**Hand-over after the visit to the model and robot kit distributor**

They want a standard-size analog hobby servo under their own label. It will steer model cars, move control surfaces and drive small robot joints. The cheap servos they sell now go sloppy sideways at the shaft, and those come back. Volume is 200,000 a year.

**Fit**
- Panel opening 41.5 × 20.7 mm. The servo is tipped in, lead end first, so nothing round the lead may stand out more than 6 mm.
- Four fixings on 49.5 × 10 mm, each taking a 4.5 mm rubber damper. At most 62 mm over the mounting flanges.
- At most 30 mm below the panel's top face and 22 mm above it, arm included.
- Shaft axis 10.1 mm off the middle of the fixings, toward the lead end. 25-tooth spline, 5.9 mm across, because customers own arms for it.
- One arm supplied, for 1.4 mm pushrod wire, with a lever of at least 15 mm.
- Three-way receiver header, 2.54 mm pitch, up to 250 mm away.

**Performance**
- 180° of travel for pulses of 600 to 2400 µs.
- 0.31 N m at 6 V, and 0.1 N m held continuously.
- 60° in 0.16 s at 6 V.
- Supply 4.8 to 6 V, about 5 W in a stall.
- Side pull on the arm up to 20 N.
- Free play at the arm under 2°.
- At most 40 g.

**Use:** −10 to 50 °C, dusty and greasy. People tug the lead. No water rating is asked for.

**Money:** factory cost under US$4.

**Maker:** a small-drive firm with its own toolroom, press shop, lathes, gear cutting, plastics moulding and assembly lines. Die casters, powder-metal firms, circuit board assemblers, rubber and film converters, and motor, bearing and fastener stockists are all within reach.

The designer's answer:

## Torque and speed set the ratio

The opening allows a body of 40.8 × 20.1 mm, with 0.35 and 0.3 mm free a side. With 1.2 mm walls, a motor 17 mm across still stands upright in it. A stock brushed motor of 17 × 15 mm gives 18,000 rpm free and 2.3 mN m stalled at 6 V.

I count on 81% of the motor's torque at the shaft: 85% efficiency in the train, less the losses in the lead and the motor bridge.

- Torque needs at least 0.31 / (0.0023 × 0.81) = 166:1.
- Speed (60° in 0.16 s is 62.5 rpm) allows at most 18,000 / 62.5 = 288:1, unloaded.

I take 210:1. That gives 0.0023 × 210 × 0.81 = 0.39 N m and, before losses, 18,000 / 210 = 86 rpm. A jam loads everything with 0.39 N m, so I size for that.

## Main choices

| Choice | Taken | Alternative | Why it loses |
|---|---|---|---|
| Reduction | four spur meshes | three | The last wheel fills the width at 3:1. The other two meshes would need 8.4:1 each: 84-tooth wheels of module 0.18 at 15 mm |
| Gears | acetal | sintered steel | The three compound gears are about 1.1 cm³. Steel adds 6 g, making 42 g, and costs more |
| Output support | two ball bearings | plain bores in the shells | Glass-filled nylon would wear the acetal shaft, and sideways slop is the complaint |
| Angle sensor | potentiometer under the shaft | beside it, geared | It would read a further mesh's backlash |
| Case | three shells, the deck part of the middle one | two shells and a loose deck | The deck then needs a fit and a fastening of its own |

The cost aim also decides where money goes: plastic gears pay for the two bearings.

## Teeth that fit a 20 mm case

The output wheel has 27 teeth of module 0.6 and measures 17.0 mm over its tips. The wall beside it is about 1.05 mm, and 0.5 mm at the seam's lip, so the same teeth in a coarser module won't fit.

| Mesh | Teeth | Module, face (mm) | Pinion torque in a jam | Pinion root stress |
|---|---|---|---|---|
| Motor to first | 10:45 | 0.3, 1 | 2.3 mN m | small |
| First to second | 11:49 | 0.3, 1.6 | 10 mN m | 42 MPa |
| Second to third | 10:35 | 0.4, 3 | 40 mN m | 52 MPa |
| Third to output | 9:27 | 0.6, 5 | 135 mN m | 51 MPa |

The stress puts the whole force on one tooth tip. For the last pinion, 135 / 3.42 = 39.5 N acts 1.16 mm above a section 1.04 mm thick: 6 × 39.5 × 1.16 / (5 × 1.04²) = 51 MPa. Acetal yields at about 65 MPa cold and 45 MPa at 60 °C. A cold jam is borne; a stall held at full force until the case is hot would not be safe. So the control board has to throttle a lasting jam to 0.3 A of the 0.85 A, which leaves 52 × 0.3 / 0.85 = 18 MPa. At 50 °C that comes too late, as acetal then yields near 50 MPa: the last two pinions need wider faces, or the board a lower peak current. The rotor's blow when the arm is stopped at full speed has still to be worked out.

The last two meshes use 25° teeth with broad roots. The first two keep full depth for overlap.

Moulded axes may stray by 0.055 mm. At 25° that takes 2 × 0.055 × tan 25° = 0.05 mm of backlash, and warmth takes more. So these meshes get 0.10 and 0.12 mm.

## Two pins, one of them over the motor

The first and third gears share a 1.5 mm steel pin at x = 0.7. The second gear's pin stands at x = 9.7, only 0.75 mm from the motor's axis, so it can't reach down to the deck. A hood over the motor pinion carries it, and the second gear's hollow hub covers the hood.

Each pin is pressed between three crush ribs on a 1.42 mm circle. The ribs grip even when the moulded bore comes out wide.

## A shaft that doesn't wobble

Two MR106 bearings stand 9 mm apart: one in the top case, one inside the output gear on a tower of the deck. A 20 N pull at the arm's top face, 8.95 mm above the upper bearing's middle, loads that bearing with 20 × 17.95 / 9 = 40 N. Bearings of this size stand about 200 N at rest.

The potentiometer's flats sit in a slot of the output gear. A lug on the gear meets two ribs in the top case 12° beyond each end of travel. That makes 204° from stop to stop, inside the potentiometer's 220°.

## Three shells, located once

The pins and the upper bearing locate the top case. Its rebate therefore has 0.15 mm of play a side round the middle case's tongue; a close fit there would fight the pins. Four 2 × 30 screws from below clamp all three shells and reach 4.2 mm into the top case.

The damper holes come within 0.5 mm of the flange tips, too thin a wall to mould well, so they open outward through 3 mm slots.

## Materials and processes at 200,000 a year

| Piece | Material | Process | What it asks of the shape |
|---|---|---|---|
| Top, middle and bottom shells | PA6-GF30 | injection moulded | walls near 1.2 mm, draft of 0.5 to 1°, straight pull |
| Four gears | acetal | injection moulded | all teeth of a gear in one mould half, with the bore too in the three compound gears, so that they run true |
| Horn | acetal | injection moulded | parted under the arms |
| Motor pinion | brass C360 | turned, reamed, hobbed | teeth run right through |
| Grommet | NBR | rubber moulded | side core for the lead |
| Label | PET film | die-cut | flat recess in the case |
| Control board | FR4 | etched, placed, reflowed | parts on one side |
| Motor, potentiometer, bearings, pins, screws, plug | – | bought | – |

The core pins for bearing and pin seats are lapped to size after the first shots.

## Board, lead and plug

The board lies flat under the motor, soldered straight to its tags. Its amplifier compares the command pulse with one timed by the potentiometer and drives a MOSFET bridge. The parts face down, so span and neutral can be trimmed before the cover goes on.

The board is also to carry a cut-out, which isn't in the model yet. A 0.1 Ω shunt in the motor's line feeds an average with a time constant of 5 s. Once that passes 0.3 A, the bridge chops the motor's current at 20 kHz and holds it to 0.3 A, until the average is back under 0.25 A. A jam at 0.85 A gets there in 5 × ln(0.85 / 0.55) = 2.2 s. Holding 0.1 N m takes about 0.1 / 0.39 × 0.85 = 0.22 A. That is below both limits, so it neither sets off the cut-out nor keeps the motor throttled once a jam is freed.

Three thin wires run to the potentiometer, long enough to lay motor and board beside the open case. The 300 mm lead leaves at the lower seam, at the end nearer the shaft. Closing the case squeezes the grommet's rubber round it by a fifth.

## Building and opening it

1. Press the pins into the middle case and snap the potentiometer in.
2. Press the pinion on the motor, thread the grommet on the lead, solder the motor, the lead and the potentiometer's wires to the board, push motor and board in from below, seat the grommet and drive the motor screws from above.
3. Drop on the first gear, the second, the output gear with its bearing, the third gear, then the upper bearing. Grease the teeth.
4. Close the top case and trim.
5. Fit the cover, four screws, label, horn and horn screw.

For service, once the horn and the four screws are out, the top case slips off the pins, which stay in the deck.

## Check against the brief

| Target | Verdict |
|---|---|
| Opening, fixings, shaft place, spline | met by size: 40.8 × 20.1 body, 4.5 mm holes on 49.5 × 10, axis at 10.1, 25 teeth on 5.9; the lead's sleeve stands out 4.6 mm of the 6 allowed, and tipping it in is to be tested |
| 62 mm over flanges | met, 55 |
| 30 mm below, 22 mm above | met, 26.5 and 19.2 to the top of the horn screw |
| Arm | met: 1.5 mm holes, lever up to 16.5 mm |
| Header at 250 mm | met, 300 mm lead |
| 180° for 600 to 2400 µs | to be tested; the stops leave room |
| 0.31 N m at 6 V | 0.39 calculated, to be tested |
| 0.1 N m continuous | to be tested; a quarter of the motor's stall torque |
| 60° in 0.16 s | to be tested; 0.12 s unloaded, before losses |
| 4.8 to 6 V | to be tested; about 0.3 N m expected at 4.8 V |
| About 5 W stalled | to be tested; 6 V × 0.85 A = 5.1 W expected for as long as the jam lasts, until the board gets its cut-out; reversing draws 1.5 A for a moment |
| 20 N side pull | bearings carry it; shaft lean to be tested |
| Play under 2° | teeth give 1.2°, about 1.6° expected in all; to be tested. Missed at the limits: 1.2° + 0.5° from axes 0.055 mm astray + 1.0° from the gears' play on their pins, up to 0.08 mm = 2.7°, so axes and bores need tighter tolerances |
| 40 g | 36 calculated, but not shown: the parts list has no weight for the lead's wires or the board's components, which must be added up |
| Heat, with a long jam at 50 °C; cold at −10 °C; dust, grease, tugs on the lead | to be tested, the jam once the cut-out is in |
| US$4 | not costed; moulded gears and shells, one-sided placement and stock bought parts serve it |

There is no clutch. At full current a long jam would put 5.1 W into the closed case and overheat motor and teeth, and someone could be burnt. That hazard stays open until the control board has its cut-out, which is to throttle the motor after about 2 s to 0.3 A. That makes 0.3² × 6.8 = 0.6 W of heat in its 6.8 Ω winding. The price is that a load which stays above 0.39 × 0.3 / 0.85 = 0.14 N m then pushes the arm back; the buyer has yet to be asked about it.

Weak spots still open:
- Seams and shaft have no seals, and an MR106 2.5 mm wide has no shields. If dust gets in, shielded bearings 3 mm wide and deeper seats are needed.
- With every tolerance at its limit, the first mesh can touch on both flanks and drag. It needs more than its 0.06 mm of backlash, or a motor seat placed more closely.
- A heavy, frictionless load may make the arm rock by a few degrees. The first samples must show it; the cure would be more damping or a wider dead band in the amplifier.

design.py (build123d, millimetres) builds the pieces and their assembly, and ends with product, the parts list, where each made piece names the folder of its shop programs. Its other words: bodies: what moves as one, the first standing still; joins: how the copies of a body hold; joints: a tree, each at 0 in the pose drawn; couples: gears, screws, belts and cables; cables: drawn only; order: each copy with the way it comes from, and how far; show: about six seconds of the product at work; yearly: how many are made in a year; spec: the ratings, loads, sizes and flows of such a product; drives: what moves each axis; tools: tool points with their payload; tolerances: datums, sizes and fits that matter, by piece. Part 1 of 2:

FILE: design.py
"""Standard-size analog hobby servo: 180 deg, 210:1, 0.31 N m at 6 V."""
from collections import namedtuple
from math import acos, cos, pi, radians, sin, tan

from build123d import *


# Case. Heights count from the screw heads, on which the servo stands.
LENGTH, WIDTH, CORNER_R, WALL = 40.8, 20.1, 1.1, 1.2
BASE, LOW_SEAM, SEAM, SHOULDER = 0.4, 5.9, 26.5, 35
DRAFT, DEEP_DRAFT = 1, 0.5
NARROWING = (SEAM - LOW_SEAM) * tan(radians(DEEP_DRAFT))  # of the middle case, each side
TONGUE_H, TONGUE_T, TONGUE_INSET, TONGUE_R, TONGUE_GAP = 0.8, 0.8, 0.65, 0.5, 5  # guides the top case on
TONGUE_PLAY = 0.15  # each side, so that only the gear pins and the upper bearing locate the top case
SPIGOT_INSET, SPIGOT_PLAY = 0.6, 0.1  # each side: the lower seam only holds the cover
SCREW_X, SCREW_Y, SCREW_SEAT = 17.8, 7.5, 1.5
CASE_SCREW_D, CASE_SCREW_L, CASE_SCREW_HEAD = 2, 30, 3.2
SCREW_HOLE, SCREW_PILOT, POST_R = 2.3, 1.7, 2
SCREW_PLACES = [(sx * SCREW_X, sy * SCREW_Y) for sx in (-1, 1) for sy in (-1, 1)]
LEAD_IN, SEAM_BREAK, EDGE_R, FOOT_R, ROOT_R = 0.3, 0.15, 0.2, 0.4, 0.4

# Moulded fits. The seats' core pins are lapped to size after the first shots
PIN_FIT, PUSH_FIT, PRESS_FIT = 0.08, 0.02, 0.05  # tight on the diameter: the pins between their crush ribs, the bearings in the shells, the bearings in acetal
PIN_SEAT_D = 1.52  # the gear pins' bores: a slip fit in the top case, with crush ribs in the deck
CRUSH_RIBS, CRUSH_RIB_R = 3, 0.2  # grooves in the seat's core pin form them, so they follow the seat's band
STACK_PLAY = 0.2  # along a stack of several pieces
AXIS_ZONE = 0.11  # measured from the middle pin's seat, each other gear axis lies in a zone of this diameter
BORE_BAND = [-0.01, 0.052]  # under and over: the gears' bores and the pins' seats

# Bottom cover
FLOOR = 1.5
BEVEL_L, BEVEL_H = 1.5, 2.6
HEAD_POCKET_R = 2.3
LEDGE_XS, LEDGE_W, LEDGE_Y, LEDGE_L = (-8, 2), 0.8, 7.4, 2  # ribs under the board

# Top case
CROWN_TOP, CROWN_R, CROWN_W = 37.2, 9.7, 17.8
PAD_TOP, PAD_X0, PAD_X1, PAD_BUMP_R = 37.7, 1.8, 14.4, 2.2
STEP_TOP, STEP_R = 36.6, 7
REBATE_W, REBATE_H = 0.4, 0.5  # the fine step round the shoulder
BOSS_STEPS = [(13, 38), (11, 38.8)]  # diameter, top
EAR_SPAN, EAR_W, EAR_T, EAR_R = 55, 18.5, 2.5, 1.2
MOUNT_X, MOUNT_Y, MOUNT_D, MOUNT_SLOT = 49.5, 10, 4.5, 3  # the standard servo's mounting pattern
EAR_RIB_W, EAR_RIB_H = 1, 1.6
LABEL_L, LABEL_W, LABEL_R, LABEL_T, LABEL_RECESS = 10.6, 16, 0.9, 0.1, 0.15
LABEL_X = (PAD_X0 + PAD_X1) / 2
TOP_WALL = 1.1
CEILING = CROWN_TOP - TOP_WALL

# Gear train, 4.5 x 4.45 x 3.5 x 3 = 210. The two fine meshes have full-depth teeth for overlap, the last two short, broad-rooted ones.
# Module, pinion teeth, wheel teeth, the pinion's shift, pressure angle, addendum in modules, backlash,
# and the clearance in modules at the pinion's roots and at the wheel's
Mesh = namedtuple("Mesh", "module pinion wheel shift pressure addendum backlash pinion_clearance wheel_clearance")
MESH_1 = Mesh(0.3, 10, 45, 0.35, 20, 1, 0.06, 0.25, 0.25)
MESH_2 = Mesh(0.3, 11, 49, 0.35, 20, 1, 0.06, 0.35, 0.25)
MESH_3 = Mesh(0.4, 10, 35, 0.25, 25, 0.95, 0.1, 0.35, 0.3)
MESH_4 = Mesh(0.6, 9, 27, 0.25, 25, 0.95, 0.12, 0.3, 0.25)
PINION_THINNING = 0.03  # each pinion's part of the backlash; the wheel, whose tips are broader, takes the rest
OUTPUT_X = -10.1
MIDDLE_X = OUTPUT_X + MESH_4.module * (MESH_4.pinion + MESH_4.wheel) / 2
END_X = MIDDLE_X + MESH_3.module * (MESH_3.pinion + MESH_3.wheel) / 2
MOTOR_X = MIDDLE_X + MESH_1.module * (MESH_1.pinion + MESH_1.wheel) / 2
DECK, END_FLOAT = 22.1, 0.1
WHEEL_GAP, TIP_GAP = 0.6, 0.25  # under the third wheel, twice what the end floats can take; round a wheel's tips
GEAR_1_Z, GEAR_1_FACE, GEAR_1_H = 22.5, 1, 3.3
GEAR_3_Z, GEAR_3_COLLAR, GEAR_3_FACE, GEAR_TOP = GEAR_1_Z + GEAR_1_H + END_FLOAT, 0.2, 3, 34.7
GEAR_3_H, GEAR_3_DISH_D, GEAR_3_DISH = GEAR_TOP - GEAR_3_Z, 10.4, 1
UNDER_WHEEL = GEAR_TOP - GEAR_3_FACE - WHEEL_GAP  # top of the output wheel and of the second gear's hub
GEAR_2_Z, GEAR_2_FACE, GEAR_2_HUB_D, GEAR_2_HOLLOW_D = 24, 1.6, 9.2, 6.9
GEAR_2_HUB_H, GEAR_2_H = UNDER_WHEEL - GEAR_2_Z, GEAR_TOP - GEAR_2_Z
PIN_D, GEAR_BORE, PIN_BOSS_D, THRUST_D, PIN_LEAD_IN = 1.5, 1.53, 3.6, 2.6, 0.15  # the gears' bores are moulded to size
MIDDLE_PIN_Z, MIDDLE_PIN_L, END_PIN_Z, END_PIN_L = 19.7, 17, 25, 11.5
PINION_Z, PINION_L, PINION_BORE, PINION_CHAMFER = 21.3, 2.5, 1.48, 0.1  # the bore is reamed H7, a press fit on the motor's h6 shaft
HOOD_D, HOOD_TOP, HOOD_ROOM_D, HOOD_ROOM_TOP, HOOD_BOSS_TOP = 6.4, 25.3, 4.3, 24.2, 28  # over the motor pinion

# Output shaft
TRAVEL, OVERTRAVEL = 90, 12  # each way: as commanded, and on to the hard stop, which pulses of 500 and 2500 us still clear
OUTPUT_Z, OUTPUT_HUB_D = GEAR_3_Z + GEAR_3_COLLAR, 6.7
OUTPUT_FACE = UNDER_WHEEL - OUTPUT_Z
SPLINE_D, SPLINE_ROOT_D, SPLINE_TEETH, SPLINE_FOOT, SPLINE_TIP = 5.9, 5.3, 25, 38.3, 42.5  # standard 25T servo spline
SPLINE_GRIP = 0.02  # of the horn's socket, on the radius
BEARING_BORE, BEARING_D, BEARING_W = 6, 10, 2.5  # MR106
INNER_RING_D, OUTER_RING_BORE, UPPER_BEARING_Z, RING_RELIEF = 7.2, 8.8, 35.1, 0.25
SHAFT_HOLE = 6.4
TOWER_D, TOWER_BORE, TOWER_RIB_W, TOWER_RIB_H = 6.8, 3.6, 0.9, 3
LUG_R, LUG_H, LUG_ANGLE = 7, 2.6, 26
STOP_R, STOP_W, STOP_Z = 5.2, 2.2, UNDER_WHEEL + WHEEL_GAP

# Horn
HORN_ANGLE = 45
HORN_L, HORN_DISC_D, HORN_T, HORN_TOP = 39.2, 12.4, 2.3, 45.3
ARM_ROOT_W, ARM_TIP_W, ARM_TIP_R = 10.4, 4, 2.2
HORN_HUB_D, HORN_FOOT, HORN_SEAT = 7.7, 39.2, 43.5
HORN_RECESS_D, GROOVE_IN_D, GROOVE_OUT_D, GROOVE_DEPTH, HORN_RIBS, HORN_RIB_W = 5.9, 7.1, 8.9, 1, 8, 0.5
HORN_HOLE_D, HORN_HOLE_RADII = 1.5, (7.5, 10.5, 13.5, 16.5)
HORN_SCREW_D, HORN_SCREW_L, HORN_SCREW_HOLE, HORN_SCREW_PILOT = 2.6, 8, 2.8, 2.05

# Motor, potentiometer and board
MOTOR_D, MOTOR_L, MOTOR_FACE, MOTOR_CAP_L = 17, 15, 19, 2
MOTOR_BOSS_D, MOTOR_BOSS_H, MOTOR_SHAFT_D = 5, 1.2, 1.5
MOTOR_SCREW_D, MOTOR_SCREW_L, MOTOR_SCREW_Y, MOTOR_TAG_Y = 1.6, 5, 5, 5.5
MOTOR_SCREW_PLACES = [(MOTOR_X, -MOTOR_SCREW_Y), (MOTOR_X, MOTOR_SCREW_Y)]
CRADLE_X, CRADLE_Z, CRADLE_T = MOTOR_X - 6.9, 12, 0.9
POT_D, POT_H, POT_FACE, POT_PILOT_D, POT_PILOT_H = 13, 4.5, 19.4, 4.5, 1.8
POT_SHAFT_D, POT_FLATS, POT_SHAFT_TOP = 3, 1.8, 32
POT_SLOT_L, POT_SLOT_GRIP, POT_SLOT_TOP = 3.6, 0.03, POT_SHAFT_TOP + 0.5  # the output gear grips the flats and leaves the shaft free along them
POT_PEG_D, POT_PEG_H, POT_PEG_R, POT_TAG_R, POT_TAG_PITCH, POT_TAG_L = 1.5, 1.2, 5.2, 4.5, 2.5, 2
HOOK_W, HOOK_T, HOOK_BARB, HOOK_NOSE, HOOK_PLAY, HOOK_WINDOW = 3.5, 0.8, 0.4, 1.4, 0.05, 1.4  # two snap hooks hold the potentiometer
HOOK_R, HOOK_CATCH = POT_D / 2 + HOOK_PLAY, POT_FACE - POT_H - STACK_PLAY
SHUT_OFF = 3  # the lean of the hooks' sides, along which the mould's halves shut on each other
HOOK_TAPER = (DECK - WALL - HOOK_CATCH) * tan(radians(SHUT_OFF))  # each side, from the root to the barb
HOOK_ROOT_W = HOOK_W + 2 * HOOK_TAPER
BOARD_L, BOARD_W, BOARD_T, BOARD_NOTCH_R = 36, 16.8, 0.8, 2.4
BOARD_TOP = MOTOR_FACE - MOTOR_L
BOARD_Z = BOARD_TOP - BOARD_T
BOARD_BOSS_HOLE, BOARD_TAG_HOLE, BOARD_WIRE_HOLE = 5.4, 1.6, 0.8
LEAD_PADS = [(-15, k * 1.9) for k in (-1, 0, 1)]  # on the board: ground, supply, pulse
POT_PADS = [(-13.4 + k * 1.9, 6.9) for k in range(3)]  # on the board: ground, wiper, reference

# Lead, grommet and plug
WIRE_D, WIRE_PITCH, POT_WIRE_D = 1.2, 1.25, 0.7
POT_FOLD_Y, POT_FOLD_R = 4.8, 2.1  # of the potentiometer's wires
NOTCH_W, NOTCH_H, NECK_H = 5.6, 2.4, 2.7  # closing the case squeezes the rubber round the lead by a fifth
FLANGE_W, FLANGE_H, FLANGE_T, SLEEVE_W, SLEEVE_H, SLEEVE_L = 7.4, 3.4, 1, 5.6, 2.8, 4.6
PLUG_L, PLUG_H, PLUG_T, PLUG_GRIP_L, PLUG_STEP, PLUG_KEY = 14, 8, 2.7, 4.8, 0.15, 0.5
PLUG_PITCH, PLUG_CAVITY, CONTACT_L = 2.54, 1.7, 11.5  # mates with a 2.54 mm header of 0.64 mm pins
PLUG_AT, PLUG_ANGLE = (-24.6, -19, PLUG_H / 2), -11
LEAD_TWIST = (155, 110)  # degrees at the first two places
LEAD_WAY = [(-28.2, -1.2, 5.6), (-29.5, -4.8, 4.6), (-27.4, -8.3, 3.5), (-21.4, -11, 2.2), (-15.4, -13.3, 1.9), (-5.8, -14.8, 1.9), (9.2, -14.5, 1.9),
            (16.4, -14.1, 1.9), (21.3, -12.2, 1.9), (24, -8, 1.9), (25.3, -1.6, 1.9), (25, 5, 1.9), (22.6, 10.4, 2.1), (17, 13, 2.6), (4, 13.2, 5),
            (-10, 12.6, 8), (-20, 11.3, 9.6), (-25.2, 5.5, 10), (-26.6, -3, 9.9), (-25, -8.3, 9.2), (-21.8, -11.3, 8), (-17, -12.6, 6.4),
            (-9, -13, 4.1), (-0.4, -12.5, 2.6), (8, -12.3, 2.5), (15, -12.2, 2.6), (20.5, -10.8, 3), (22.7, -6.2, 2.8), (23.4, -1, 2.5),
            (23, 5.2, 2.4), (21.2, 9.7, 2.2), (16.5, 11.4, 2), (4, 11.3, 1.9), (-10, 11.4, 1.9), (-22, 11, 2.2), (-29.5, 6.4, 2.7),
            (-32.2, -1, 3), (-31.3, -7.5, 3.4)]

ON_BASE = (Align.CENTER, Align.CENTER, Align.MIN)
HANGING = (Align.CENTER, Align.CENTER, Align.MAX)


def level(z):
    return Plane.XY.offset(z)


def polar(r, angle):
    return r * cos(angle), r * sin(angle)


def case_outline(z, inset, radius):
    """The case's rounded rectangle at height z, inset from its size at the lower seam."""
    with BuildSketch(level(z)) as outline:
        RectangleRounded(LENGTH - 2 * inset, WIDTH - 2 * inset, radius)
    return outline.sketch


def corner_fields(z, reach):
    """Four rounded fields that run from `reach` inside each case screw out past the corner."""
    with BuildSketch(level(z)) as fields:
        with Locations([(x + (LENGTH / 4 - reach) * x / SCREW_X, y + (WIDTH / 4 - reach) * y / SCREW_Y) for x, y in SCREW_PLACES]):
            RectangleRounded(LENGTH / 2, WIDTH / 2, reach)
    return fields.sketch


def drafted(outline, to, draft=DRAFT):
    """A level outline drawn up or down to height `to`, narrowing by its draft."""
    solids = []
    for face in outline.faces():
        z = face.center().Z
        solid = Solid.extrude_taper(face if face.normal_at().Z > 0 else -face, (0, 0, abs(to - z)), draft)
        solids.append(solid if to > z else solid.mirror(level(z)))
    return Part(solids)


def room(opening, bottom, inset, draft=DRAFT):
    """The inside of a shell between its four screw posts, from the height of its opening to that of its bottom."""
    posts = corner_fields(bottom, POST_R + abs(bottom - opening) * tan(radians(draft)))
    with BuildPart() as inside:
        add(drafted(case_outline(opening, inset, CORNER_R), bottom, draft))
        fillet(inside.edges().group_by(Axis.Z)[-1 if bottom > opening else 0], ROOT_R)
        add(drafted(posts, opening, draft), mode=Mode.SUBTRACT)
    return inside.part


def spigot_outline(play):
    """The feet of the middle case's four posts, which locate the bottom cover."""
    return case_outline(LOW_SEAM, SPIGOT_INSET - play, TONGUE_R) & corner_fields(LOW_SEAM, POST_R + 0.1 + play)


def crown_outline(z, inset):
    """The raised deck: round about the output, straight toward the label pad."""
    with BuildSketch(level(z)) as outline:
        with Locations((OUTPUT_X, 0)):
            Circle(CROWN_R - inset)
            Rectangle(PAD_X1 - WALL - OUTPUT_X, CROWN_W - 2 * inset, align=(Align.MIN, Align.CENTER))
        fillet(outline.vertices().filter_by_position(Axis.X, OUTPUT_X + 1, PAD_X0), 3)
    return outline.sketch


def gear_outline(z, mesh, teeth, shift, thinning, clearance, turn):
    """Involute teeth with round roots, thinned for backlash; `turn` is the first tooth's place, in pitches from +x."""
    module, pressure, pitch = mesh.module, radians(mesh.pressure), 2 * pi / teeth
    pitch_r = module * teeth / 2
    base_r, tip_r, root_r = pitch_r * cos(pressure), pitch_r + module * (mesh.addendum + shift), pitch_r - module * (mesh.addendum + clearance - shift)
    foot_r = max(base_r, root_r + module / 4)
    base_half = (pi / 2 + 2 * shift * tan(pressure) - thinning / module) / teeth + tan(pressure) - pressure
    radii = [foot_r + (tip_r - foot_r) * share for share in (0, 0.15, 0.4, 0.7, 1)]
    flank = [(r, base_half - tan(acos(base_r / r)) + acos(base_r / r)) for r in radii]
    with BuildSketch(level(z)) as outline:
        with BuildLine():
            for k in range(teeth):
                middle = (k + turn) * pitch
                rising = [polar(r, middle - half) for r, half in flank]
                falling = [polar(r, middle + half) for r, half in flank[::-1]]
                Spline(rising)
                ThreePointArc(rising[-1], polar(tip_r, middle), falling[0])
                Spline(falling)
                ThreePointArc(falling[-1], polar(root_r, middle + pitch / 2), polar(foot_r, middle + pitch - flank[0][1]))
        make_face()
    return outline.sketch


def pinion_outline(z, mesh, turn):
    return gear_outline(z, mesh, mesh.pinion, mesh.shift, PINION_THINNING, mesh.pinion_clearance, turn)


def wheel_outline(z, mesh, turn):
    return gear_outline(z, mesh, mesh.wheel, -mesh.shift, mesh.backlash - PINION_THINNING, mesh.wheel_clearance, turn)


def tip_radius(mesh):
    """Of the mesh's wheel."""
    return mesh.module * (mesh.wheel / 2 + mesh.addendum - mesh.shift)


def ring_edge(part, z, d):
    """The circular edge at height z whose diameter is nearest to d."""
    rings = part.edges().filter_by(GeomType.CIRCLE).filter_by_position(Axis.Z, z - 0.01, z + 0.01).filter_by(lambda edge: edge.is_closed)
    return min(rings, key=lambda edge: abs(2 * edge.radius - d))


def spline_outline(z, play, angle):
    """The serration of the output shaft, with a tooth at `angle`."""
    pitch = 2 * pi / SPLINE_TEETH
    tooth = [(SPLINE_ROOT_D, -0.42), (SPLINE_D, -0.1), (SPLINE_D, 0.1), (SPLINE_ROOT_D, 0.42)]
    with BuildSketch(level(z)) as outline:
        Polygon([polar(d / 2 + play, radians(angle) + (k + share) * pitch) for k in range(SPLINE_TEETH) for d, share in tooth], align=None)
    return outline.sketch


def flatted_outline(z, d, across):
    """A disc with two flats: the potentiometer's shaft, or the slot that takes it."""
    with BuildSketch(level(z)) as outline:
        Circle(d / 2)
        Rectangle(2 * d, across, mode=Mode.INTERSECT)
    return outline.sketch


def discs(z, d, places=((0, 0),)):
    with BuildSketch(level(z)) as outline:
        with Locations(*places):
            Circle(d / 2)
    return outline.sketch


def lead_in(d, at, into, size=LEAD_IN):
    """The cone that chamfers the mouth of a bore, which runs up (1) or down (-1) from there."""
    return Solid.make_cone(d / 2 + size, d / 2 - size, 2 * size, Plane(origin=at, z_dir=(0, 0, into)))


def seat(d, mouth, floor, x=0, y=0, size=LEAD_IN):
    """A plain bore with a lead-in at its mouth."""
    with BuildPart() as bore:
        extrude(discs(mouth, d, [(x, y)]), floor - mouth)
        add(lead_in(d, (x, y, mouth), 1 if floor > mouth else -1, size))
    return bore.part


def ribbed_seat(mouth, floor, x):
    """A blind bore in the deck, with crush ribs that grip a gear pin and a lead-in at its mouth."""
    with BuildPart() as bore:
        with BuildSketch(level(mouth)):
            with Locations((x, 0)):
                Circle(PIN_SEAT_D / 2)
                with PolarLocations((PIN_D - PIN_FIT) / 2 + CRUSH_RIB_R, CRUSH_RIBS):
                    Circle(CRUSH_RIB_R, mode=Mode.SUBTRACT)
        extrude(amount=floor - mouth)
        add(lead_in(PIN_SEAT_D, (x, 0, mouth), -1, PIN_LEAD_IN))
    return bore.part


def hook_windows(z):
    """The two openings in the deck through which the mould forms the hooks' barbs."""
    with BuildSketch(level(z)) as outline:
        with Locations([(OUTPUT_X + side * (HOOK_R - HOOK_WINDOW / 2), 0) for side in (-1, 1)]):
            Rectangle(HOOK_WINDOW, HOOK_ROOT_W)
    return outline.sketch


def notch_outline():
    """The grommet's notch, half in the middle case and half in the cover."""
    with BuildSketch(Plane.YZ.offset(-LENGTH / 2 - WALL)) as outline:
        with Locations((0, LOW_SEAM)):
            RectangleRounded(NOTCH_W, NOTCH_H, 0.4)
    return outline.sketch


def make_bottom_cover():
    step = SCREW_SEAT + WALL
    with BuildPart() as cover:
        add(drafted(case_outline(LOW_SEAM, 0, CORNER_R), BASE))
        fillet(cover.edges().group_by(Axis.Z)[0], FOOT_R)
        chamfer(cover.edges().group_by(Axis.Z)[-1], SEAM_BREAK)
        # bevelled ends
        with BuildSketch(Plane.XZ):
            Polygon((LENGTH / 2 - 2 * BEVEL_L, BASE - BEVEL_H), (LENGTH / 2 + BEVEL_L, BASE - BEVEL_H), (LENGTH / 2 + BEVEL_L, BASE + 2 * BEVEL_H), align=None)
            mirror(about=Plane.YZ)
        extrude(amount=WIDTH, both=True, mode=Mode.SUBTRACT)
        # tray, narrower at the floor where the bevels and head pockets stand in
        add(room(LOW_SEAM, step, WALL), mode=Mode.SUBTRACT)
        with BuildSketch(level(step + ROOT_R), mode=Mode.PRIVATE) as floor:
            Rectangle(LENGTH - 2 * (WALL + BEVEL_L), WIDTH - 2 * WALL - 0.2)
        add(drafted(floor.sketch, FLOOR) - drafted(corner_fields(FLOOR, HEAD_POCKET_R + WALL), LOW_SEAM), mode=Mode.SUBTRACT)
        extrude(spigot_outline(SPIGOT_PLAY), -TONGUE_H, mode=Mode.SUBTRACT)
        # ribs that back the board, just clear of it
        with BuildSketch(level(FLOOR)):
            with Locations([(x, side * (LEDGE_Y + LEDGE_L / 2)) for x in LEDGE_XS for side in (-1, 1)]):
                Rectangle(LEDGE_W, LEDGE_L)
        extrude(amount=BOARD_Z - STACK_PLAY - FLOOR, taper=DRAFT)
        # open corner pockets for the screw heads
        add(drafted(corner_fields(0, HEAD_POCKET_R), SCREW_SEAT), mode=Mode.SUBTRACT)
        add(drafted(discs(LOW_SEAM, SCREW_HOLE, SCREW_PLACES), 0, DEEP_DRAFT), mode=Mode.SUBTRACT)
        extrude(notch_outline(), 2.5 * WALL, mode=Mode.SUBTRACT)
    return cover.part


def make_middle_case():
    foot, rim, waist, under = LOW_SEAM - TONGUE_H, SEAM + TONGUE_H, (LOW_SEAM + SEAM) / 2, DECK - WALL
    output, middle, end, motor = [(OUTPUT_X, 0)], [(MIDDLE_X, 0)], [(END_X, 0)], [(MOTOR_X, 0)]
    with BuildPart() as hood:  # carries the end pin over the motor pinion; the first gear passes clear of the pin's boss
        add(drafted(discs(DECK, HOOD_D, end), HOOD_TOP))
        add(drafted(discs(HOOD_TOP, 2 * (tip_radius(MESH_1) + TIP_GAP), middle), DECK, DEEP_DRAFT), mode=Mode.SUBTRACT)
        add(drafted(discs(HOOD_TOP, PIN_BOSS_D, end), HOOD_BOSS_TOP, DEEP_DRAFT))
    with BuildPart() as tower:  # carries the lower bearing
        add(drafted(discs(DECK, TOWER_D, output), OUTPUT_Z, DEEP_DRAFT))
        extrude(discs(OUTPUT_Z, BEARING_BORE + PUSH_FIT, output), BEARING_W - 0.1)
        chamfer(tower.edges().group_by(Axis.Z)[-1], LEAD_IN)
        with BuildSketch(level(DECK)):
            with Locations(output):
                Rectangle(TOWER_RIB_W, WIDTH - 2 * WALL)
        extrude(amount=TOWER_RIB_H, taper=DEEP_DRAFT)
    with BuildPart() as cradle:  # curved wall between motor and potentiometer
        add(drafted(discs(under, MOTOR_D + 2 * CRADLE_T + 0.5, motor), CRADLE_Z, DEEP_DRAFT))
        split(bisect_by=Plane.YZ.offset(CRADLE_X), keep=Keep.BOTTOM)
        with BuildSketch(level(under)) as wings:
            with Locations((CRADLE_X, 0)):
                Rectangle(CRADLE_T + 0.2, WIDTH - WALL)
        add(drafted(wings.sketch, CRADLE_Z, DEEP_DRAFT))
        add(drafted(discs(CRADLE_Z, MOTOR_D + 0.4, motor), under, DEEP_DRAFT), mode=Mode.SUBTRACT)
    with BuildPart() as hook:  # about the output's axis; it tapers toward its barb
        with BuildSketch(Plane.XZ):
            Polygon((HOOK_R, under), (HOOK_R + HOOK_T + 0.15, under), (HOOK_R + HOOK_T, HOOK_CATCH - HOOK_NOSE), (HOOK_R + 0.2, HOOK_CATCH - HOOK_NOSE),
                    (HOOK_R - HOOK_BARB, HOOK_CATCH - LEAD_IN), (HOOK_R - HOOK_BARB, HOOK_CATCH), (HOOK_R, HOOK_CATCH), align=None)
        extrude(amount=HOOK_ROOT_W / 2, both=True)
        with BuildSketch(Plane.YZ.offset(HOOK_R)):
            with Locations((0, under)):
                Trapezoid(HOOK_ROOT_W, under - HOOK_CATCH + HOOK_NOSE, 90 - SHUT_OFF, rotation=180, align=(Align.CENTER, Align.MIN))
        extrude(amount=WALL, both=True, mode=Mode.INTERSECT)
    with BuildPart() as tongue:  # with a lead-in, and left out where the output wheel comes near the sides
        extrude(case_outline(SEAM, NARROWING + TONGUE_INSET, TONGUE_R), TONGUE_H)
        chamfer(tongue.edges().group_by(Axis.Z)[-1], EDGE_R)
        with Locations((OUTPUT_X, 0, SEAM)):
            Box(TONGUE_GAP, WIDTH, TONGUE_H, align=ON_BASE, mode=Mode.SUBTRACT)
    with BuildPart() as case:
        add(drafted(case_outline(LOW_SEAM, 0, CORNER_R), SEAM, DEEP_DRAFT))
        chamfer(case.edges().group_by(Axis.Z)[-1], SEAM_BREAK)
        extrude(spigot_outline(0), -TONGUE_H)
        add(tongue)
        add([room(foot, under, WALL, DEEP_DRAFT), room(rim, DECK, NARROWING + TONGUE_INSET + TONGUE_T)], mode=Mode.SUBTRACT)
        add(drafted(discs(rim, 2 * (tip_radius(MESH_4) + TIP_GAP), output), OUTPUT_Z - WHEEL_GAP), mode=Mode.SUBTRACT)
        extrude(notch_outline(), 2.5 * WALL, mode=Mode.SUBTRACT)
        # screw holes, cored from both ends
        for z in (foot, rim):
            add(drafted(discs(z, SCREW_HOLE, SCREW_PLACES), waist, DEEP_DRAFT), mode=Mode.SUBTRACT)
        # on the deck: the first gear's thrust pad, the tower and the hood
        extrude(discs(DECK, PIN_BOSS_D, middle), GEAR_1_Z - END_FLOAT - DECK)
        add([tower, hood])
        # under the deck: motor seat, pin boss and cradle
        with BuildSketch(level(under)):
            with Locations(motor):
                Circle(MOTOR_BOSS_D / 2 + 1)
                SlotCenterToCenter(2 * MOTOR_SCREW_Y, 3.6, rotation=90)
            with Locations(middle):
                Circle(PIN_BOSS_D / 2)
        extrude(amount=MOTOR_FACE - under)
        add(cradle)
        # the potentiometer's seat and its two hooks
        with BuildSketch(level(under)):
            with Locations(output):
                Circle(POT_PILOT_D / 2 + WALL)
                Rectangle(TOWER_RIB_W, 2 * POT_PEG_R + 1)
                with Locations((0, -POT_PEG_R)):
                    Circle(PIN_BOSS_D / 2)
        extrude(amount=POT_FACE - under)
        with Locations(output), PolarLocations(0, 2):
            add(hook)
        extrude(hook_windows(under), WALL, mode=Mode.SUBTRACT)
        # bores through the deck; the potentiometer's pilot and peg and the motor's boss fit size for size
        add(drafted(discs(POT_FACE, TOWER_BORE, output), SHOULDER, DEEP_DRAFT), mode=Mode.SUBTRACT)
        add([seat(POT_PILOT_D, POT_FACE, POT_FACE + POT_PILOT_H + STACK_PLAY, OUTPUT_X),
             seat(POT_PEG_D, POT_FACE, POT_FACE + POT_PEG_H + STACK_PLAY, OUTPUT_X, -POT_PEG_R, PIN_LEAD_IN),
             seat(MOTOR_BOSS_D, MOTOR_FACE, MOTOR_FACE + MOTOR_BOSS_H + STACK_PLAY, MOTOR_X, size=PIN_LEAD_IN)], mode=Mode.SUBTRACT)
        add(drafted(discs(MOTOR_FACE, HOOD_ROOM_D, motor), HOOD_ROOM_TOP, DEEP_DRAFT), mode=Mode.SUBTRACT)
        extrude(discs(MOTOR_FACE, MOTOR_SCREW_D + 0.2, MOTOR_SCREW_PLACES), DECK - MOTOR_FACE, mode=Mode.SUBTRACT)
        # seats of the two gear pins
        for x, floor, mouth in ((MIDDLE_X, MIDDLE_PIN_Z, GEAR_1_Z - END_FLOAT), (END_X, END_PIN_Z, HOOD_BOSS_TOP)):
            add(ribbed_seat(mouth, floor, x), mode=Mode.SUBTRACT)
    return case.part


def make_top_case():
    root, roof, ledge = SHOULDER - REBATE_H - LEAD_IN, SHOULDER - WALL, SEAM + TONGUE_H
    output, end = [(OUTPUT_X, 0)], [(END_X, 0)]
    seat_foot, seat_top = UPPER_BEARING_Z + 0.1, UPPER_BEARING_Z + BEARING_W + END_FLOAT
    pin_seats = [(MIDDLE_X, GEAR_TOP - GEAR_3_DISH + END_FLOAT, MIDDLE_PIN_Z + MIDDLE_PIN_L + STACK_PLAY),  # place, mouth, floor
                 (END_X, GEAR_TOP + END_FLOAT, END_PIN_Z + END_PIN_L + STACK_PLAY)]
    with BuildPart() as plateau:  # the shoulder, set back from the walls by a fine step
        inset = NARROWING + (root - SEAM) * tan(radians(DRAFT)) + REBATE_W
        add(drafted(case_outline(root, inset, TONGUE_R), SHOULDER))
        fillet(plateau.edges().group_by(Axis.Z)[-1], SEAM_BREAK)
    with BuildPart() as crown:
        add(drafted(crown_outline(root, 0), CROWN_TOP))
        fillet(crown.edges().group_by(Axis.Z)[-1], EDGE_R)
        for d, top in BOSS_STEPS:
            add(drafted(discs(CROWN_TOP, d, output), top))
            fillet(crown.edges().group_by(Axis.Z)[-1], EDGE_R)
    with BuildPart() as pad:  # label pad, with a round bump over the middle pin
        with BuildSketch(level(root)) as outline:
            with Locations((LABEL_X, 0)):
                RectangleRounded(PAD_X1 - PAD_X0, CROWN_W, 0.5)
            with Locations((PAD_X0, 0)):
                Circle(PAD_BUMP_R)
            fillet(outline.vertices().filter_by(lambda v: abs(v.X - PAD_X0) < 0.1 and abs(v.Y) < 2 * PAD_BUMP_R), 0.5)
        extrude(amount=PAD_TOP - root, taper=DRAFT)
        fillet(pad.edges().group_by(Axis.Z)[-1], EDGE_R)
    with BuildPart() as step:  # low curved step round the end pin
        add(drafted(discs(root, 2 * STEP_R, end), STEP_TOP))
        fillet(step.edges().group_by(Axis.Z)[-1], EDGE_R)
    with BuildPart() as ear:
        with BuildSketch(level(SEAM)):
            with Locations((EAR_SPAN / 2, 0)):
                RectangleRounded((EAR_SPAN - LENGTH) / 2 + 2 * EAR_R, EAR_W, EAR_R, align=(Align.MAX, Align.CENTER))
        extrude(amount=EAR_T, taper=DRAFT)
        fillet(ear.edges().group_by(Axis.Z)[-1], EDGE_R)
        with BuildSketch(level(SEAM)):
            with Locations((MOUNT_X / 2, -MOUNT_Y / 2), (MOUNT_X / 2, MOUNT_Y / 2)):
                Circle(MOUNT_D / 2)
                Rectangle(MOUNT_D, MOUNT_SLOT, align=(Align.MIN, Align.CENTER))
        extrude(amount=EAR_T, mode=Mode.SUBTRACT)
        with BuildSketch(Plane.XZ):  # blend into the end wall
            with Locations((LENGTH / 2 - NARROWING - EAR_T * tan(radians(DRAFT)) + ROOT_R, SEAM + EAR_T + ROOT_R)):
                Rectangle(2 * ROOT_R, 2 * ROOT_R, align=(Align.MAX, Align.MAX))
                Circle(ROOT_R, mode=Mode.SUBTRACT)
        extrude(amount=EAR_W / 2 - LEAD_IN, both=True)
        with BuildSketch(Plane.XZ):
            Polygon((LENGTH / 2 - WALL, SEAM + EAR_T), (EAR_SPAN / 2 - 0.4, SEAM + EAR_T), (LENGTH / 2 - WALL, SEAM + EAR_T + EAR_RIB_H), align=None)
        extrude(amount=EAR_RIB_W / 2, both=True)
    with BuildPart() as case:
        add(drafted(case_outline(SEAM, NARROWING, CORNER_R - NARROWING), SHOULDER - REBATE_H))
        fillet(case.edges().group_by(Axis.Z)[-1], EDGE_R)
        add([plateau, crown, pad, step])
        with PolarLocations(0, 2):
            add(ear)
        with BuildSketch(level(PAD_TOP)):
            with Locations((LABEL_X, 0)):
                RectangleRounded(LABEL_L + 0.2, LABEL_W + 0.2, LABEL_R + 0.1)
        extrude(amount=-LABEL_RECESS, mode=Mode.SUBTRACT)
        # gear room, rebate and the screws' pilot holes
        add(room(SEAM, roof, NARROWING + TOP_WALL), mode=Mode.SUBTRACT)
        add([drafted(crown_outline(roof, TOP_WALL + 0.05), CEILING), drafted(discs(roof, 2 * (STEP_R - WALL), end), STEP_TOP - WALL)], mode=Mode.SUBTRACT)
        add(drafted(discs(SEAM, 2 * (tip_radius(MESH_4) + LEAD_IN), output), roof), mode=Mode.SUBTRACT)
        extrude(case_outline(SEAM, NARROWING + TONGUE_INSET - TONGUE_PLAY, TONGUE_R), TONGUE_H, mode=Mode.SUBTRACT)
        add(drafted(discs(ledge, SCREW_PILOT, SCREW_PLACES), roof, DEEP_DRAFT), mode=Mode.SUBTRACT)
        # two ribs that stop the output gear's lug
        with BuildSketch(level(CEILING), mode=Mode.PRIVATE) as stops:
            for side in (-1, 1):
                with Locations(Location((OUTPUT_X, 0), side * (180 - TRAVEL - OVERTRAVEL - LUG_ANGLE / 2))):
                    with Locations((STOP_R, -side * STOP_W / 2)):
                        Rectangle(CROWN_R - 0.2 - STOP_R, STOP_W, align=(Align.MIN, Align.CENTER))
        add(drafted(stops.sketch, STOP_Z, DEEP_DRAFT))
        # bearing seat and pin bosses
        add(drafted(discs(CEILING, BEARING_D + 2 * TOP_WALL, output), seat_foot))
        add(seat(BEARING_D - PUSH_FIT, seat_foot, seat_top, OUTPUT_X), mode=Mode.SUBTRACT)
        extrude(discs(seat_top, OUTER_RING_BORE - 0.2, output), STACK_PLAY, mode=Mode.SUBTRACT)
        extrude(discs(seat_top, SHAFT_HOLE, output), SPLINE_TIP - seat_top, mode=Mode.SUBTRACT)
        for x, mouth, floor in pin_seats:  # slip fits, so that the case comes off and leaves the pins in the deck
            add(drafted(discs(CEILING, PIN_BOSS_D, [(x, 0)]), mouth))
            add(seat(PIN_SEAT_D, mouth, floor, x, size=EDGE_R), mode=Mode.SUBTRACT)
        add([lead_in(SCREW_PILOT, (*place, ledge), 1) for place in SCREW_PLACES], mode=Mode.SUBTRACT)
    return case.part


def make_first_gear():
    with BuildPart() as gear:
        extrude(wheel_outline(0, MESH_1, 0), GEAR_1_FACE)
        extrude(pinion_outline(GEAR_1_FACE, MESH_2, 0), GEAR_1_H - GEAR_1_FACE)
        add(seat(GEAR_BORE, 0, GEAR_1_H, size=PIN_LEAD_IN), mode=Mode.SUBTRACT)
    return gear.part


def make_second_gear():  # its tall hollow hub covers the hood
    roof, sleeve_foot = GEAR_2_HUB_H - WALL, HOOD_BOSS_TOP + END_FLOAT - GEAR_2_Z
    with BuildPart() as gear:
        extrude(wheel_outline(0, MESH_2, 0), GEAR_2_FACE)
        add(drafted(discs(GEAR_2_FACE, GEAR_2_HUB_D), GEAR_2_HUB_H))
        fillet(ring_edge(gear, GEAR_2_HUB_H, GEAR_2_HUB_D), 2 * ROOT_R)
        extrude(pinion_outline(GEAR_2_HUB_H, MESH_3, 0.5), GEAR_2_H - GEAR_2_HUB_H)
        add(drafted(discs(0, GEAR_2_HOLLOW_D), roof), mode=Mode.SUBTRACT)
        add(drafted(discs(roof, PIN_BOSS_D), sleeve_foot))
        fillet([ring_edge(gear, GEAR_2_FACE, GEAR_2_HUB_D), ring_edge(gear, roof, GEAR_2_HOLLOW_D), ring_edge(gear, roof, PIN_BOSS_D)], ROOT_R)
        add(seat(GEAR_BORE, sleeve_foot, GEAR_2_H, size=PIN_LEAD_IN), mode=Mode.SUBTRACT)
    return gear.part


def make_third_gear():  # wheel on top, dished for the top case's pin boss; pinion pointing down
    under = GEAR_3_H - GEAR_3_FACE
    with BuildPart() as gear:
        extrude(discs(0, THRUST_D), GEAR_3_COLLAR)  # thrust collar
        extrude(pinion_outline(GEAR_3_COLLAR, MESH_4, 0), under - GEAR_3_COLLAR)
        extrude(wheel_outline(under, MESH_3, 0), GEAR_3_FACE)
        add(drafted(discs(GEAR_3_H, GEAR_3_DISH_D), GEAR_3_H - GEAR_3_DISH), mode=Mode.SUBTRACT)
        fillet(ring_edge(gear, GEAR_3_H - GEAR_3_DISH, GEAR_3_DISH_D), ROOT_R)
        add(seat(GEAR_BORE, 0, GEAR_3_H, size=PIN_LEAD_IN), mode=Mode.SUBTRACT)
    return gear.part


def make_output_gear():
    shoulder, foot, tip = (z - OUTPUT_Z for z in (UPPER_BEARING_Z, SPLINE_FOOT, SPLINE_TIP))
    slot_mouth, slot_w = BEARING_W + RING_RELIEF, POT_FLATS - POT_SLOT_GRIP
    with BuildPart() as spline:
        extrude(spline_outline(foot, 0, HORN_ANGLE), tip - foot)
        with Locations((0, 0, tip)):
            Cone(SPLINE_D / 2 - 0.4 + tip, SPLINE_D / 2 - 0.4, tip, align=HANGING, mode=Mode.INTERSECT)
    with BuildPart() as gear:
        extrude(wheel_outline(0, MESH_4, 0), OUTPUT_FACE)
        add(drafted(discs(OUTPUT_FACE, OUTPUT_HUB_D), shoulder, DEEP_DRAFT))
        fillet(ring_edge(gear, OUTPUT_FACE, OUTPUT_HUB_D), ROOT_R)
        # journal of the upper bearing, which passes over the spline and down a lead-in
        extrude(discs(shoulder, BEARING_BORE + PRESS_FIT), BEARING_W)
        with Locations((0, 0, shoulder + BEARING_W)):
            Cone((BEARING_BORE + PRESS_FIT) / 2, SPLINE_D / 2 + 0.01, foot - shoulder - BEARING_W, align=ON_BASE)
        add(spline)
        # stop lug, away from the train at mid travel
        with BuildSketch(level(OUTPUT_FACE)):
            Polygon((0, 0), polar(2 * LUG_R, radians(180 - LUG_ANGLE / 2)), polar(2 * LUG_R, radians(180 + LUG_ANGLE / 2)), align=None)
            Circle(LUG_R, mode=Mode.INTERSECT)
        extrude(amount=LUG_H)
        # seat of the lower bearing, parallel slot for the potentiometer's flats, pilot hole of the horn screw
        add(seat(BEARING_D - PRESS_FIT, 0, BEARING_W), mode=Mode.SUBTRACT)
        extrude(discs(BEARING_W, OUTER_RING_BORE - 0.2), RING_RELIEF, mode=Mode.SUBTRACT)
        extrude(flatted_outline(slot_mouth, POT_SLOT_L, slot_w), POT_SLOT_TOP - OUTPUT_Z - slot_mouth, mode=Mode.SUBTRACT)
        chamfer(gear.faces().filter_by(Plane.XY).filter_by_position(Axis.Z, slot_mouth - 0.01, slot_mouth + 0.01)[0].inner_wires().edges(), LEAD_IN)
        add(drafted(discs(tip, HORN_SCREW_PILOT), HORN_SEAT - HORN_SCREW_L - 0.6 - OUTPUT_Z, DEEP_DRAFT), mode=Mode.SUBTRACT)
        add(lead_in(HORN_SCREW_PILOT, (0, 0, tip), -1), mode=Mode.SUBTRACT)
    return gear.part


def make_motor_pinion():
    with BuildPart() as pinion:
        extrude(pinion_outline(0, MESH_1, 0), PINION_L)
        extrude(discs(0, PINION_BORE), PINION_L, mode=Mode.SUBTRACT)
        add(lead_in(PINION_BORE, (0, 0, PINION_L), -1, PINION_CHAMFER), mode=Mode.SUBTRACT)
    return pinion.part

def make_horn():
    """Its origin lies where it seats on the spline's tip."""
    top, seat, foot = (z - SPLINE_TIP for z in (HORN_TOP, HORN_SEAT, HORN_FOOT))
    under = top - HORN_T
    with BuildPart() as horn:
        with BuildSketch(level(under)) as outline:
            Polygon((HORN_L / 2, -ARM_TIP_W / 2), (HORN_L / 2, ARM_TIP_W / 2), (0, ARM_ROOT_W / 2),
                    (-HORN_L / 2, ARM_TIP_W / 2), (-HORN_L / 2, -ARM_TIP_W / 2), (0, -ARM_ROOT_W / 2), align=None)
            fillet(outline.vertices().filter_by(lambda v: abs(v.X) > 1), ARM_TIP_R)
            Circle(HORN_DISC_D / 2)
            fillet(outline.vertices().filter_by(lambda v: 1 < abs(v.X) < HORN_DISC_D / 2 and abs(v.Y) > 1), 3)
        extrude(amount=HORN_T, taper=DRAFT)
        fillet(horn.edges().group_by(Axis.Z)[-1], EDGE_R)
        add(drafted(discs(under, HORN_HUB_D), foot, DEEP_DRAFT))
        fillet(ring_edge(horn, under, HORN_HUB_D), ROOT_R)
        # ring groove, bridged by radial ribs
        with BuildSketch(level(top)):
            Circle(GROOVE_OUT_D / 2)
            Circle(GROOVE_IN_D / 2, mode=Mode.SUBTRACT)
            with PolarLocations(GROOVE_IN_D / 2, HORN_RIBS):
                Rectangle(GROOVE_OUT_D / 2, HORN_RIB_W, mode=Mode.SUBTRACT)
        extrude(amount=-GROOVE_DEPTH, mode=Mode.SUBTRACT)
        add(drafted(discs(top, HORN_RECESS_D), seat), mode=Mode.SUBTRACT)
        extrude(discs(0, HORN_SCREW_HOLE), seat, mode=Mode.SUBTRACT)
        extrude(spline_outline(foot, -SPLINE_GRIP, 0), -foot, mode=Mode.SUBTRACT)
        add(lead_in(SPLINE_ROOT_D + 0.2, (0, 0, foot), 1), mode=Mode.SUBTRACT)
        extrude(discs(under, HORN_HOLE_D, [(side * r, 0) for r in HORN_HOLE_RADII for side in (-1, 1)]), HORN_T, mode=Mode.SUBTRACT)
    return horn.part


def make_grommet():
    """Its origin lies in the case's outer face; the sleeve points to -x."""
    with BuildPart() as grommet:
        for start, thickness in ((-FLANGE_T, FLANGE_T), (WALL + 0.03, FLANGE_T - 0.1)):
            with BuildSketch(Plane.YZ.offset(start)):
                RectangleRounded(FLANGE_W, FLANGE_H, 0.4)
            extrude(amount=thickness)
        with BuildSketch(Plane.YZ):  # neck, as moulded
            RectangleRounded(NOTCH_W, NECK_H, 0.4)
        extrude(amount=WALL + 0.03)
        with BuildSketch(Plane.YZ.offset(-FLANGE_T)):
            RectangleRounded(SLEEVE_W, SLEEVE_H, 1.2)
        extrude(amount=FLANGE_T - SLEEVE_L, taper=DRAFT)
        with BuildSketch(Plane.YZ):
            SlotCenterToCenter(2 * WIRE_PITCH, WIRE_D)
        extrude(amount=SLEEVE_L, both=True, mode=Mode.SUBTRACT)
    return grommet.part


def make_label():
    with BuildPart() as label:
        with BuildSketch():
            RectangleRounded(LABEL_L, LABEL_W, LABEL_R)
        extrude(amount=LABEL_T)
    return label.part


def board_outline():
    with BuildSketch() as outline:
        Rectangle(BOARD_L, BOARD_W)
        add(corner_fields(0, BOARD_NOTCH_R), mode=Mode.SUBTRACT)
    return outline.sketch


def make_control_board():
    with BuildPart() as board:
        extrude(board_outline(), BOARD_T)
        extrude(discs(0, BOARD_BOSS_HOLE, [(MOTOR_X, 0)]), BOARD_T, mode=Mode.SUBTRACT)
        extrude(discs(0, BOARD_TAG_HOLE, [(MOTOR_X, -MOTOR_TAG_Y), (MOTOR_X, MOTOR_TAG_Y)]), BOARD_T, mode=Mode.SUBTRACT)
        extrude(discs(0, BOARD_WIRE_HOLE, LEAD_PADS + POT_PADS), BOARD_T, mode=Mode.SUBTRACT)
    return board.part


def make_motor():  # its front face lies on z = 0
    with BuildPart() as motor:
        Cylinder(MOTOR_D / 2, MOTOR_L - MOTOR_CAP_L, align=HANGING)
        fillet(motor.edges().group_by(Axis.Z)[-1], 0.8)
        Cylinder(MOTOR_BOSS_D / 2, MOTOR_BOSS_H, align=ON_BASE)
        chamfer(motor.edges().group_by(Axis.Z)[-1], LEAD_IN)
        extrude(discs(MOTOR_CAP_L - MOTOR_L, MOTOR_D - 0.8), -MOTOR_CAP_L)  # brush cap
        with Locations((0, 0, -MOTOR_L)):
            Cylinder(MOTOR_BOSS_D / 2, MOTOR_BOSS_H, align=HANGING)
            with Locations((0, -MOTOR_TAG_Y), (0, MOTOR_TAG_Y)):
                Box(BOARD_TAG_HOLE - 0.1, 0.3, BOARD_T + 0.8, align=HANGING)
        extrude(discs(MOTOR_BOSS_H, MOTOR_SHAFT_D + 0.04), -MOTOR_L - MOTOR_BOSS_H, mode=Mode.SUBTRACT)
        extrude(discs(0, MOTOR_SCREW_D, [(0, -MOTOR_SCREW_Y), (0, MOTOR_SCREW_Y)]), -3, mode=Mode.SUBTRACT)
    return motor.part


def make_motor_shaft():
    with BuildPart() as shaft:
        extrude(discs(0.05 - MOTOR_L, MOTOR_SHAFT_D), MOTOR_L - 0.05 + PINION_Z + PINION_L - MOTOR_FACE)
        chamfer(shaft.edges().group_by(Axis.Z)[-1], 0.15)
    return shaft.part


def make_potentiometer():  # its front face lies on z = 0
    with BuildPart() as body:
        Cylinder(POT_D / 2, POT_H, align=HANGING)
        chamfer(body.edges().group_by(Axis.Z)[-1], LEAD_IN)
        extrude(discs(0, POT_PEG_D, [(0, -POT_PEG_R)]), POT_PEG_H)
        chamfer(body.edges().group_by(Axis.Z)[-1], EDGE_R)
        Cylinder(POT_PILOT_D / 2, POT_PILOT_H, align=ON_BASE)
        chamfer(body.edges().group_by(Axis.Z)[-1], EDGE_R)
        with Locations([(k * POT_TAG_PITCH, POT_TAG_R, -POT_H) for k in (-1, 0, 1)]):
            Box(1.2, 0.3, POT_TAG_L, align=HANGING)
        extrude(discs(POT_PILOT_H, POT_SHAFT_D + 0.04), -POT_H, mode=Mode.SUBTRACT)
    return body.part


def make_potentiometer_shaft():
    foot, flats = POT_PILOT_H - POT_H + 0.05, OUTPUT_Z + BEARING_W - POT_FACE
    with BuildPart() as shaft:
        extrude(discs(foot, POT_SHAFT_D), flats - foot)
        extrude(flatted_outline(flats, POT_SHAFT_D, POT_FLATS), POT_SHAFT_TOP - POT_FACE - flats)
        chamfer(shaft.edges().group_by(Axis.Z)[-1], LEAD_IN)
    return shaft.part


def make_inner_ring():
    with BuildPart() as ring:
        Cylinder(INNER_RING_D / 2, BEARING_W, align=ON_BASE)
        Cylinder(BEARING_BORE / 2, BEARING_W, align=ON_BASE, mode=Mode.SUBTRACT)
        chamfer(ring.edges().filter_by(GeomType.CIRCLE).group_by(SortBy.RADIUS)[0], 0.1)
    return ring.part


def make_outer_ring():
    with BuildPart() as ring:
        Cylinder(BEARING_D / 2, BEARING_W, align=ON_BASE)
        chamfer(ring.edges().filter_by(GeomType.CIRCLE), 0.1)
        Cylinder(INNER_RING_D / 2 + 0.02, BEARING_W, align=ON_BASE, mode=Mode.SUBTRACT)
        with Locations((0, 0, 0), (0, 0, BEARING_W)):
            Cylinder(OUTER_RING_BORE / 2, 0.4, mode=Mode.SUBTRACT)
    return ring.part


def make_pin(length):
    with BuildPart() as pin:
        Cylinder(PIN_D / 2, length, align=ON_BASE)
        chamfer(pin.edges().filter_by(GeomType.CIRCLE), PIN_LEAD_IN)
    return pin.part


def make_middle_pin():
    return make_pin(MIDDLE_PIN_L)


def make_end_pin():
    return make_pin(END_PIN_L)


def make_pan_screw(d, length, head_d, head_h, point):
    """A cross-recessed pan head on z = 0, its shank toward -z."""
    with BuildPart() as screw:
        with BuildSketch(Plane.XZ):
            with BuildLine():
                Polyline((0, head_h), (0, -length), (d / 2 - point / 2, -length), (d / 2, point - length), (d / 2, 0), (head_d / 2, 0), (head_d / 2, 0.45 * head_h))
                Line((0, head_h), (0.2 * head_d, head_h))
                TangentArc((0.2 * head_d, head_h), (head_d / 2, 0.45 * head_h), tangent=(1, 0))
            make_face()
        revolve(axis=Axis.Z)
        with BuildSketch(Plane.XZ) as wing:
            Polygon((-0.3 * head_d, head_h), (-0.08 * head_d, 0.25 * head_h), (0.08 * head_d, 0.25 * head_h), (0.3 * head_d, head_h), align=None)
        for angle in (0, 90):
            extrude(wing.sketch.rotate(Axis.Z, angle), 0.08 * head_d, both=True, mode=Mode.SUBTRACT)
    return screw.part


def make_case_screw():
    return make_pan_screw(CASE_SCREW_D, CASE_SCREW_L, CASE_SCREW_HEAD, SCREW_SEAT, 0.6)


def make_horn_screw():
    return make_pan_screw(HORN_SCREW_D, HORN_SCREW_L, 4.9, 2.16, 2.1)


def make_motor_screw():
    return make_pan_screw(MOTOR_SCREW_D, MOTOR_SCREW_L, 3.2, 1.3, 0.25)


def make_plug_housing():
    """Its origin lies in the middle of the wire end; the sockets open toward +x."""
    ways = [(0, k * PLUG_PITCH) for k in (-1, 0, 1)]
    with BuildPart() as housing:
        with BuildSketch(Plane.YZ):
            Rectangle(PLUG_T, PLUG_H)
        extrude(amount=PLUG_GRIP_L)
        with BuildSketch(Plane.YZ.offset(PLUG_GRIP_L)) as nose:  # two chamfered edges key it
            Rectangle(PLUG_T - 2 * PLUG_STEP, PLUG_H - 2 * PLUG_STEP)
            chamfer(nose.vertices().group_by(Axis.X)[0], PLUG_KEY)
        extrude(amount=PLUG_L - PLUG_GRIP_L)
        with BuildSketch(Plane.YZ):
            with Locations(ways):
                Rectangle(PLUG_CAVITY, PLUG_CAVITY)
        extrude(amount=PLUG_L - 0.8, mode=Mode.SUBTRACT)
        with BuildSketch(Plane.YZ.offset(PLUG_L)):  # funnels for the pins
            with Locations(ways):
                Rectangle(PLUG_CAVITY - 0.1, PLUG_CAVITY - 0.1)
        extrude(amount=-0.8, taper=20, mode=Mode.SUBTRACT)
        with Locations([(PLUG_L - 5, PLUG_T / 2, z) for _, z in ways]):  # windows for the contacts' lances
            Box(3, PLUG_T / 2, 1.1, mode=Mode.SUBTRACT)
        with Locations(Location((PLUG_GRIP_L / 2, -PLUG_T / 2, 0), (90, 0, 0))):  # gate dimple
            Cylinder(0.6, 0.3, mode=Mode.SUBTRACT)
    return housing.part


def make_plug_contact():
    """In the housing's coordinates: a crimp barrel, and a box socket with a lance."""
    nose, side = PLUG_L - 0.8, PLUG_CAVITY - 0.04
    with BuildPart() as contact:
        with BuildSketch(Plane.YZ.offset(nose)):
            Rectangle(side, side)
            Rectangle(0.7, 0.7, mode=Mode.SUBTRACT)
        extrude(amount=-CONTACT_L / 2 - 1)
        with BuildSketch(Plane.YZ.offset(nose - CONTACT_L)):
            Circle(side / 2 - 0.03)
            Circle(WIRE_D / 2, mode=Mode.SUBTRACT)
        extrude(amount=CONTACT_L / 2 - 1)
        with BuildSketch():
            Polygon((PLUG_L - 6.45, side / 2), (PLUG_L - 4, side / 2), (PLUG_L - 6.45, side / 2 + 0.33), align=None)
        extrude(amount=0.4, both=True)
    return contact.part


PLUG = Location(PLUG_AT, (0, 0, PLUG_ANGLE))
BOARD = Location((0, 0, BOARD_TOP), (180, 0, 0))  # its parts face the bottom cover, so that the trimmers can be reached


def along(points, start, end, step):
    """Points and directions at even steps on a smooth curve."""
    curve = Edge.make_spline([Vector(p) for p in points], [Vector(start), Vector(end)], scale=False)
    count = round(curve.length / step)
    return [["case", tuple(curve @ (k / count)), tuple(curve % (k / count))] for k in range(count + 1)]


def lead_wire(k):
    """One of the lead's three wires (k = 1 ground, 0 supply, -1 pulse), from its board pad to its contact."""
    y, pad = k * WIRE_PITCH, (BOARD * Pos(*LEAD_PADS[1 - k])).position
    exit_point, entry = Vector(-LENGTH / 2 - SLEEVE_L, y, LOW_SEAM), (PLUG * Pos(0, 0, k * PLUG_PITCH)).position
    heading = Vector(*polar(1, radians(PLUG_ANGLE)))
    middle = [Vector(exit_point.X, 0, LOW_SEAM), *map(Vector, LEAD_WAY), Vector(PLUG_AT)]
    points = [exit_point]
    for before, here, after, twist in zip(middle, middle[1:], middle[2:], LEAD_TWIST + (90,) * len(LEAD_WAY)):
        way = ((after - here).normalized() + (here - before).normalized()).normalized()
        left = Vector(0, 0, 1).cross(way).normalized()
        points.append(here + (left * cos(radians(twist)) + way.cross(left) * sin(radians(twist))) * k * WIRE_PITCH)
    points += [(PLUG * Pos(-4.7, 3, k * 0.85 * PLUG_PITCH)).position, entry]
    inside = [["case", tuple(pad), (-1, 0, 1.5)], ["case", (-LENGTH / 2 + WALL + FLANGE_T, y, LOW_SEAM), (-1, 0, 0)]]
    return inside + along(points, (-1, 0, 0), heading, 4) + [["case", tuple(entry + heading * 5), tuple(heading)]]


def potentiometer_wire(k):
    """From the board to one of the potentiometer's tags. Folded twice, it is long enough to lay motor and board beside the case."""
    (pad_x, pad_y, _), tag_x = (BOARD * Pos(*POT_PADS[k])).position, OUTPUT_X + (k - 1) * POT_TAG_PITCH
    low, middle, top = (BOARD_TOP + rise * POT_FOLD_R for rise in (1, 3, 5))
    up, front, back = (0, 0, 1), (0, -1, 0), (0, 1, 0)
    way = [((pad_x, pad_y, BOARD_TOP), up), ((pad_x, pad_y + POT_FOLD_R, low), back),
           ((pad_x, POT_FOLD_Y, low), back), ((pad_x, POT_FOLD_Y + POT_FOLD_R, low + POT_FOLD_R), up), ((pad_x, POT_FOLD_Y, middle), front),
           ((tag_x, -POT_FOLD_Y, middle), front), ((tag_x, -POT_FOLD_Y - POT_FOLD_R, middle + POT_FOLD_R), up), ((tag_x, -POT_FOLD_Y, top), back),
           ((tag_x, POT_TAG_R, top), back)]
    return [["case", place, heading] for place, heading in way]


if __name__ == "__main__":
    inner_ring, outer_ring, case_screw, motor_screw, contact = make_inner_ring(), make_outer_ring(), make_case_screw(), make_motor_screw(), make_plug_contact()
    assembly = Compound(children=[
        Location() * make_middle_case(),  # Middle case-1
        Location() * make_top_case(),  # Top case-1
        Location() * make_bottom_cover(),  # Bottom cover-1
        *[Location((x, y, SCREW_SEAT), (180, 0, 0)) * case_screw for x, y in SCREW_PLACES],  # Case screw
        Location((LABEL_X, 0, PAD_TOP - LABEL_RECESS)) * make_label(),  # Label-1
        Location((MOTOR_X, 0, MOTOR_FACE)) * make_motor(),  # Motor-1
        Location((MOTOR_X, 0, MOTOR_FACE)) * make_motor_shaft(),  # Motor shaft-1
        *[Location((x, y, DECK)) * motor_screw for x, y in MOTOR_SCREW_PLACES],  # Motor screw
        Location((MOTOR_X, 0, PINION_Z + PINION_L), (180, 0, 180 / MESH_1.pinion)) * make_motor_pinion(),  # Motor pinion-1
        Location((MIDDLE_X, 0, MIDDLE_PIN_Z)) * make_middle_pin(),  # Middle pin-1
        Location((END_X, 0, END_PIN_Z)) * make_end_pin(),  # End pin-1
        Location((MIDDLE_X, 0, GEAR_1_Z)) * make_first_gear(),  # First gear-1
        Location((END_X, 0, GEAR_2_Z)) * make_second_gear(),  # Second gear-1
        Location((MIDDLE_X, 0, GEAR_3_Z)) * make_third_gear(),  # Third gear-1
        Location((OUTPUT_X, 0, OUTPUT_Z)) * make_output_gear(),  # Output gear-1
        *[Location((OUTPUT_X, 0, z)) * inner_ring for z in (OUTPUT_Z, UPPER_BEARING_Z)],  # Inner ring
        *[Location((OUTPUT_X, 0, z)) * outer_ring for z in (OUTPUT_Z, UPPER_BEARING_Z)],  # Outer ring
        Location((OUTPUT_X, 0, SPLINE_TIP), (0, 0, HORN_ANGLE)) * make_horn(),  # Horn-1
        Location((OUTPUT_X, 0, HORN_SEAT), (0, 0, HORN_ANGLE + 15)) * make_horn_screw(),  # Horn screw-1
        Location((OUTPUT_X, 0, POT_FACE)) * make_potentiometer(),  # Potentiometer-1
        Location((OUTPUT_X, 0, POT_FACE)) * make_potentiometer_shaft(),  # Potentiometer shaft-1
        BOARD * make_control_board(),  # Control board-1
        Location((-LENGTH / 2, 0, LOW_SEAM)) * make_grommet(),  # Grommet-1
        PLUG * make_plug_housing(),  # Plug housing-1
        *[PLUG * Pos(0, 0, k * PLUG_PITCH) * contact for k in (1, 0, -1)],  # Plug contact
    ])

UP, DOWN = [0, 0, 1], [0, 0, -1]
MOTOR = "brushed DC motor 17 x 15, 6 V, 18000 rpm, stall 2.3 mN m at 0.88 A"
POTENTIOMETER = "servo potentiometer 13 mm, 5k linear, 220 deg, flatted shaft"
BEARING = "ball bearing MR106, 6 x 10 x 2.5"
JR_PLUG = "JR servo plug, 3 ways at 2.54 mm, with crimp sockets"
STEEL = {"material": "steel", "finish": "steel"}
CASE_PLASTIC = {"material": "PA6-GF30", "finish": "#2b2b2e plastic"}
GEAR_PLASTIC = {"material": "acetal (POM)", "finish": "#f1efe6 plastic"}
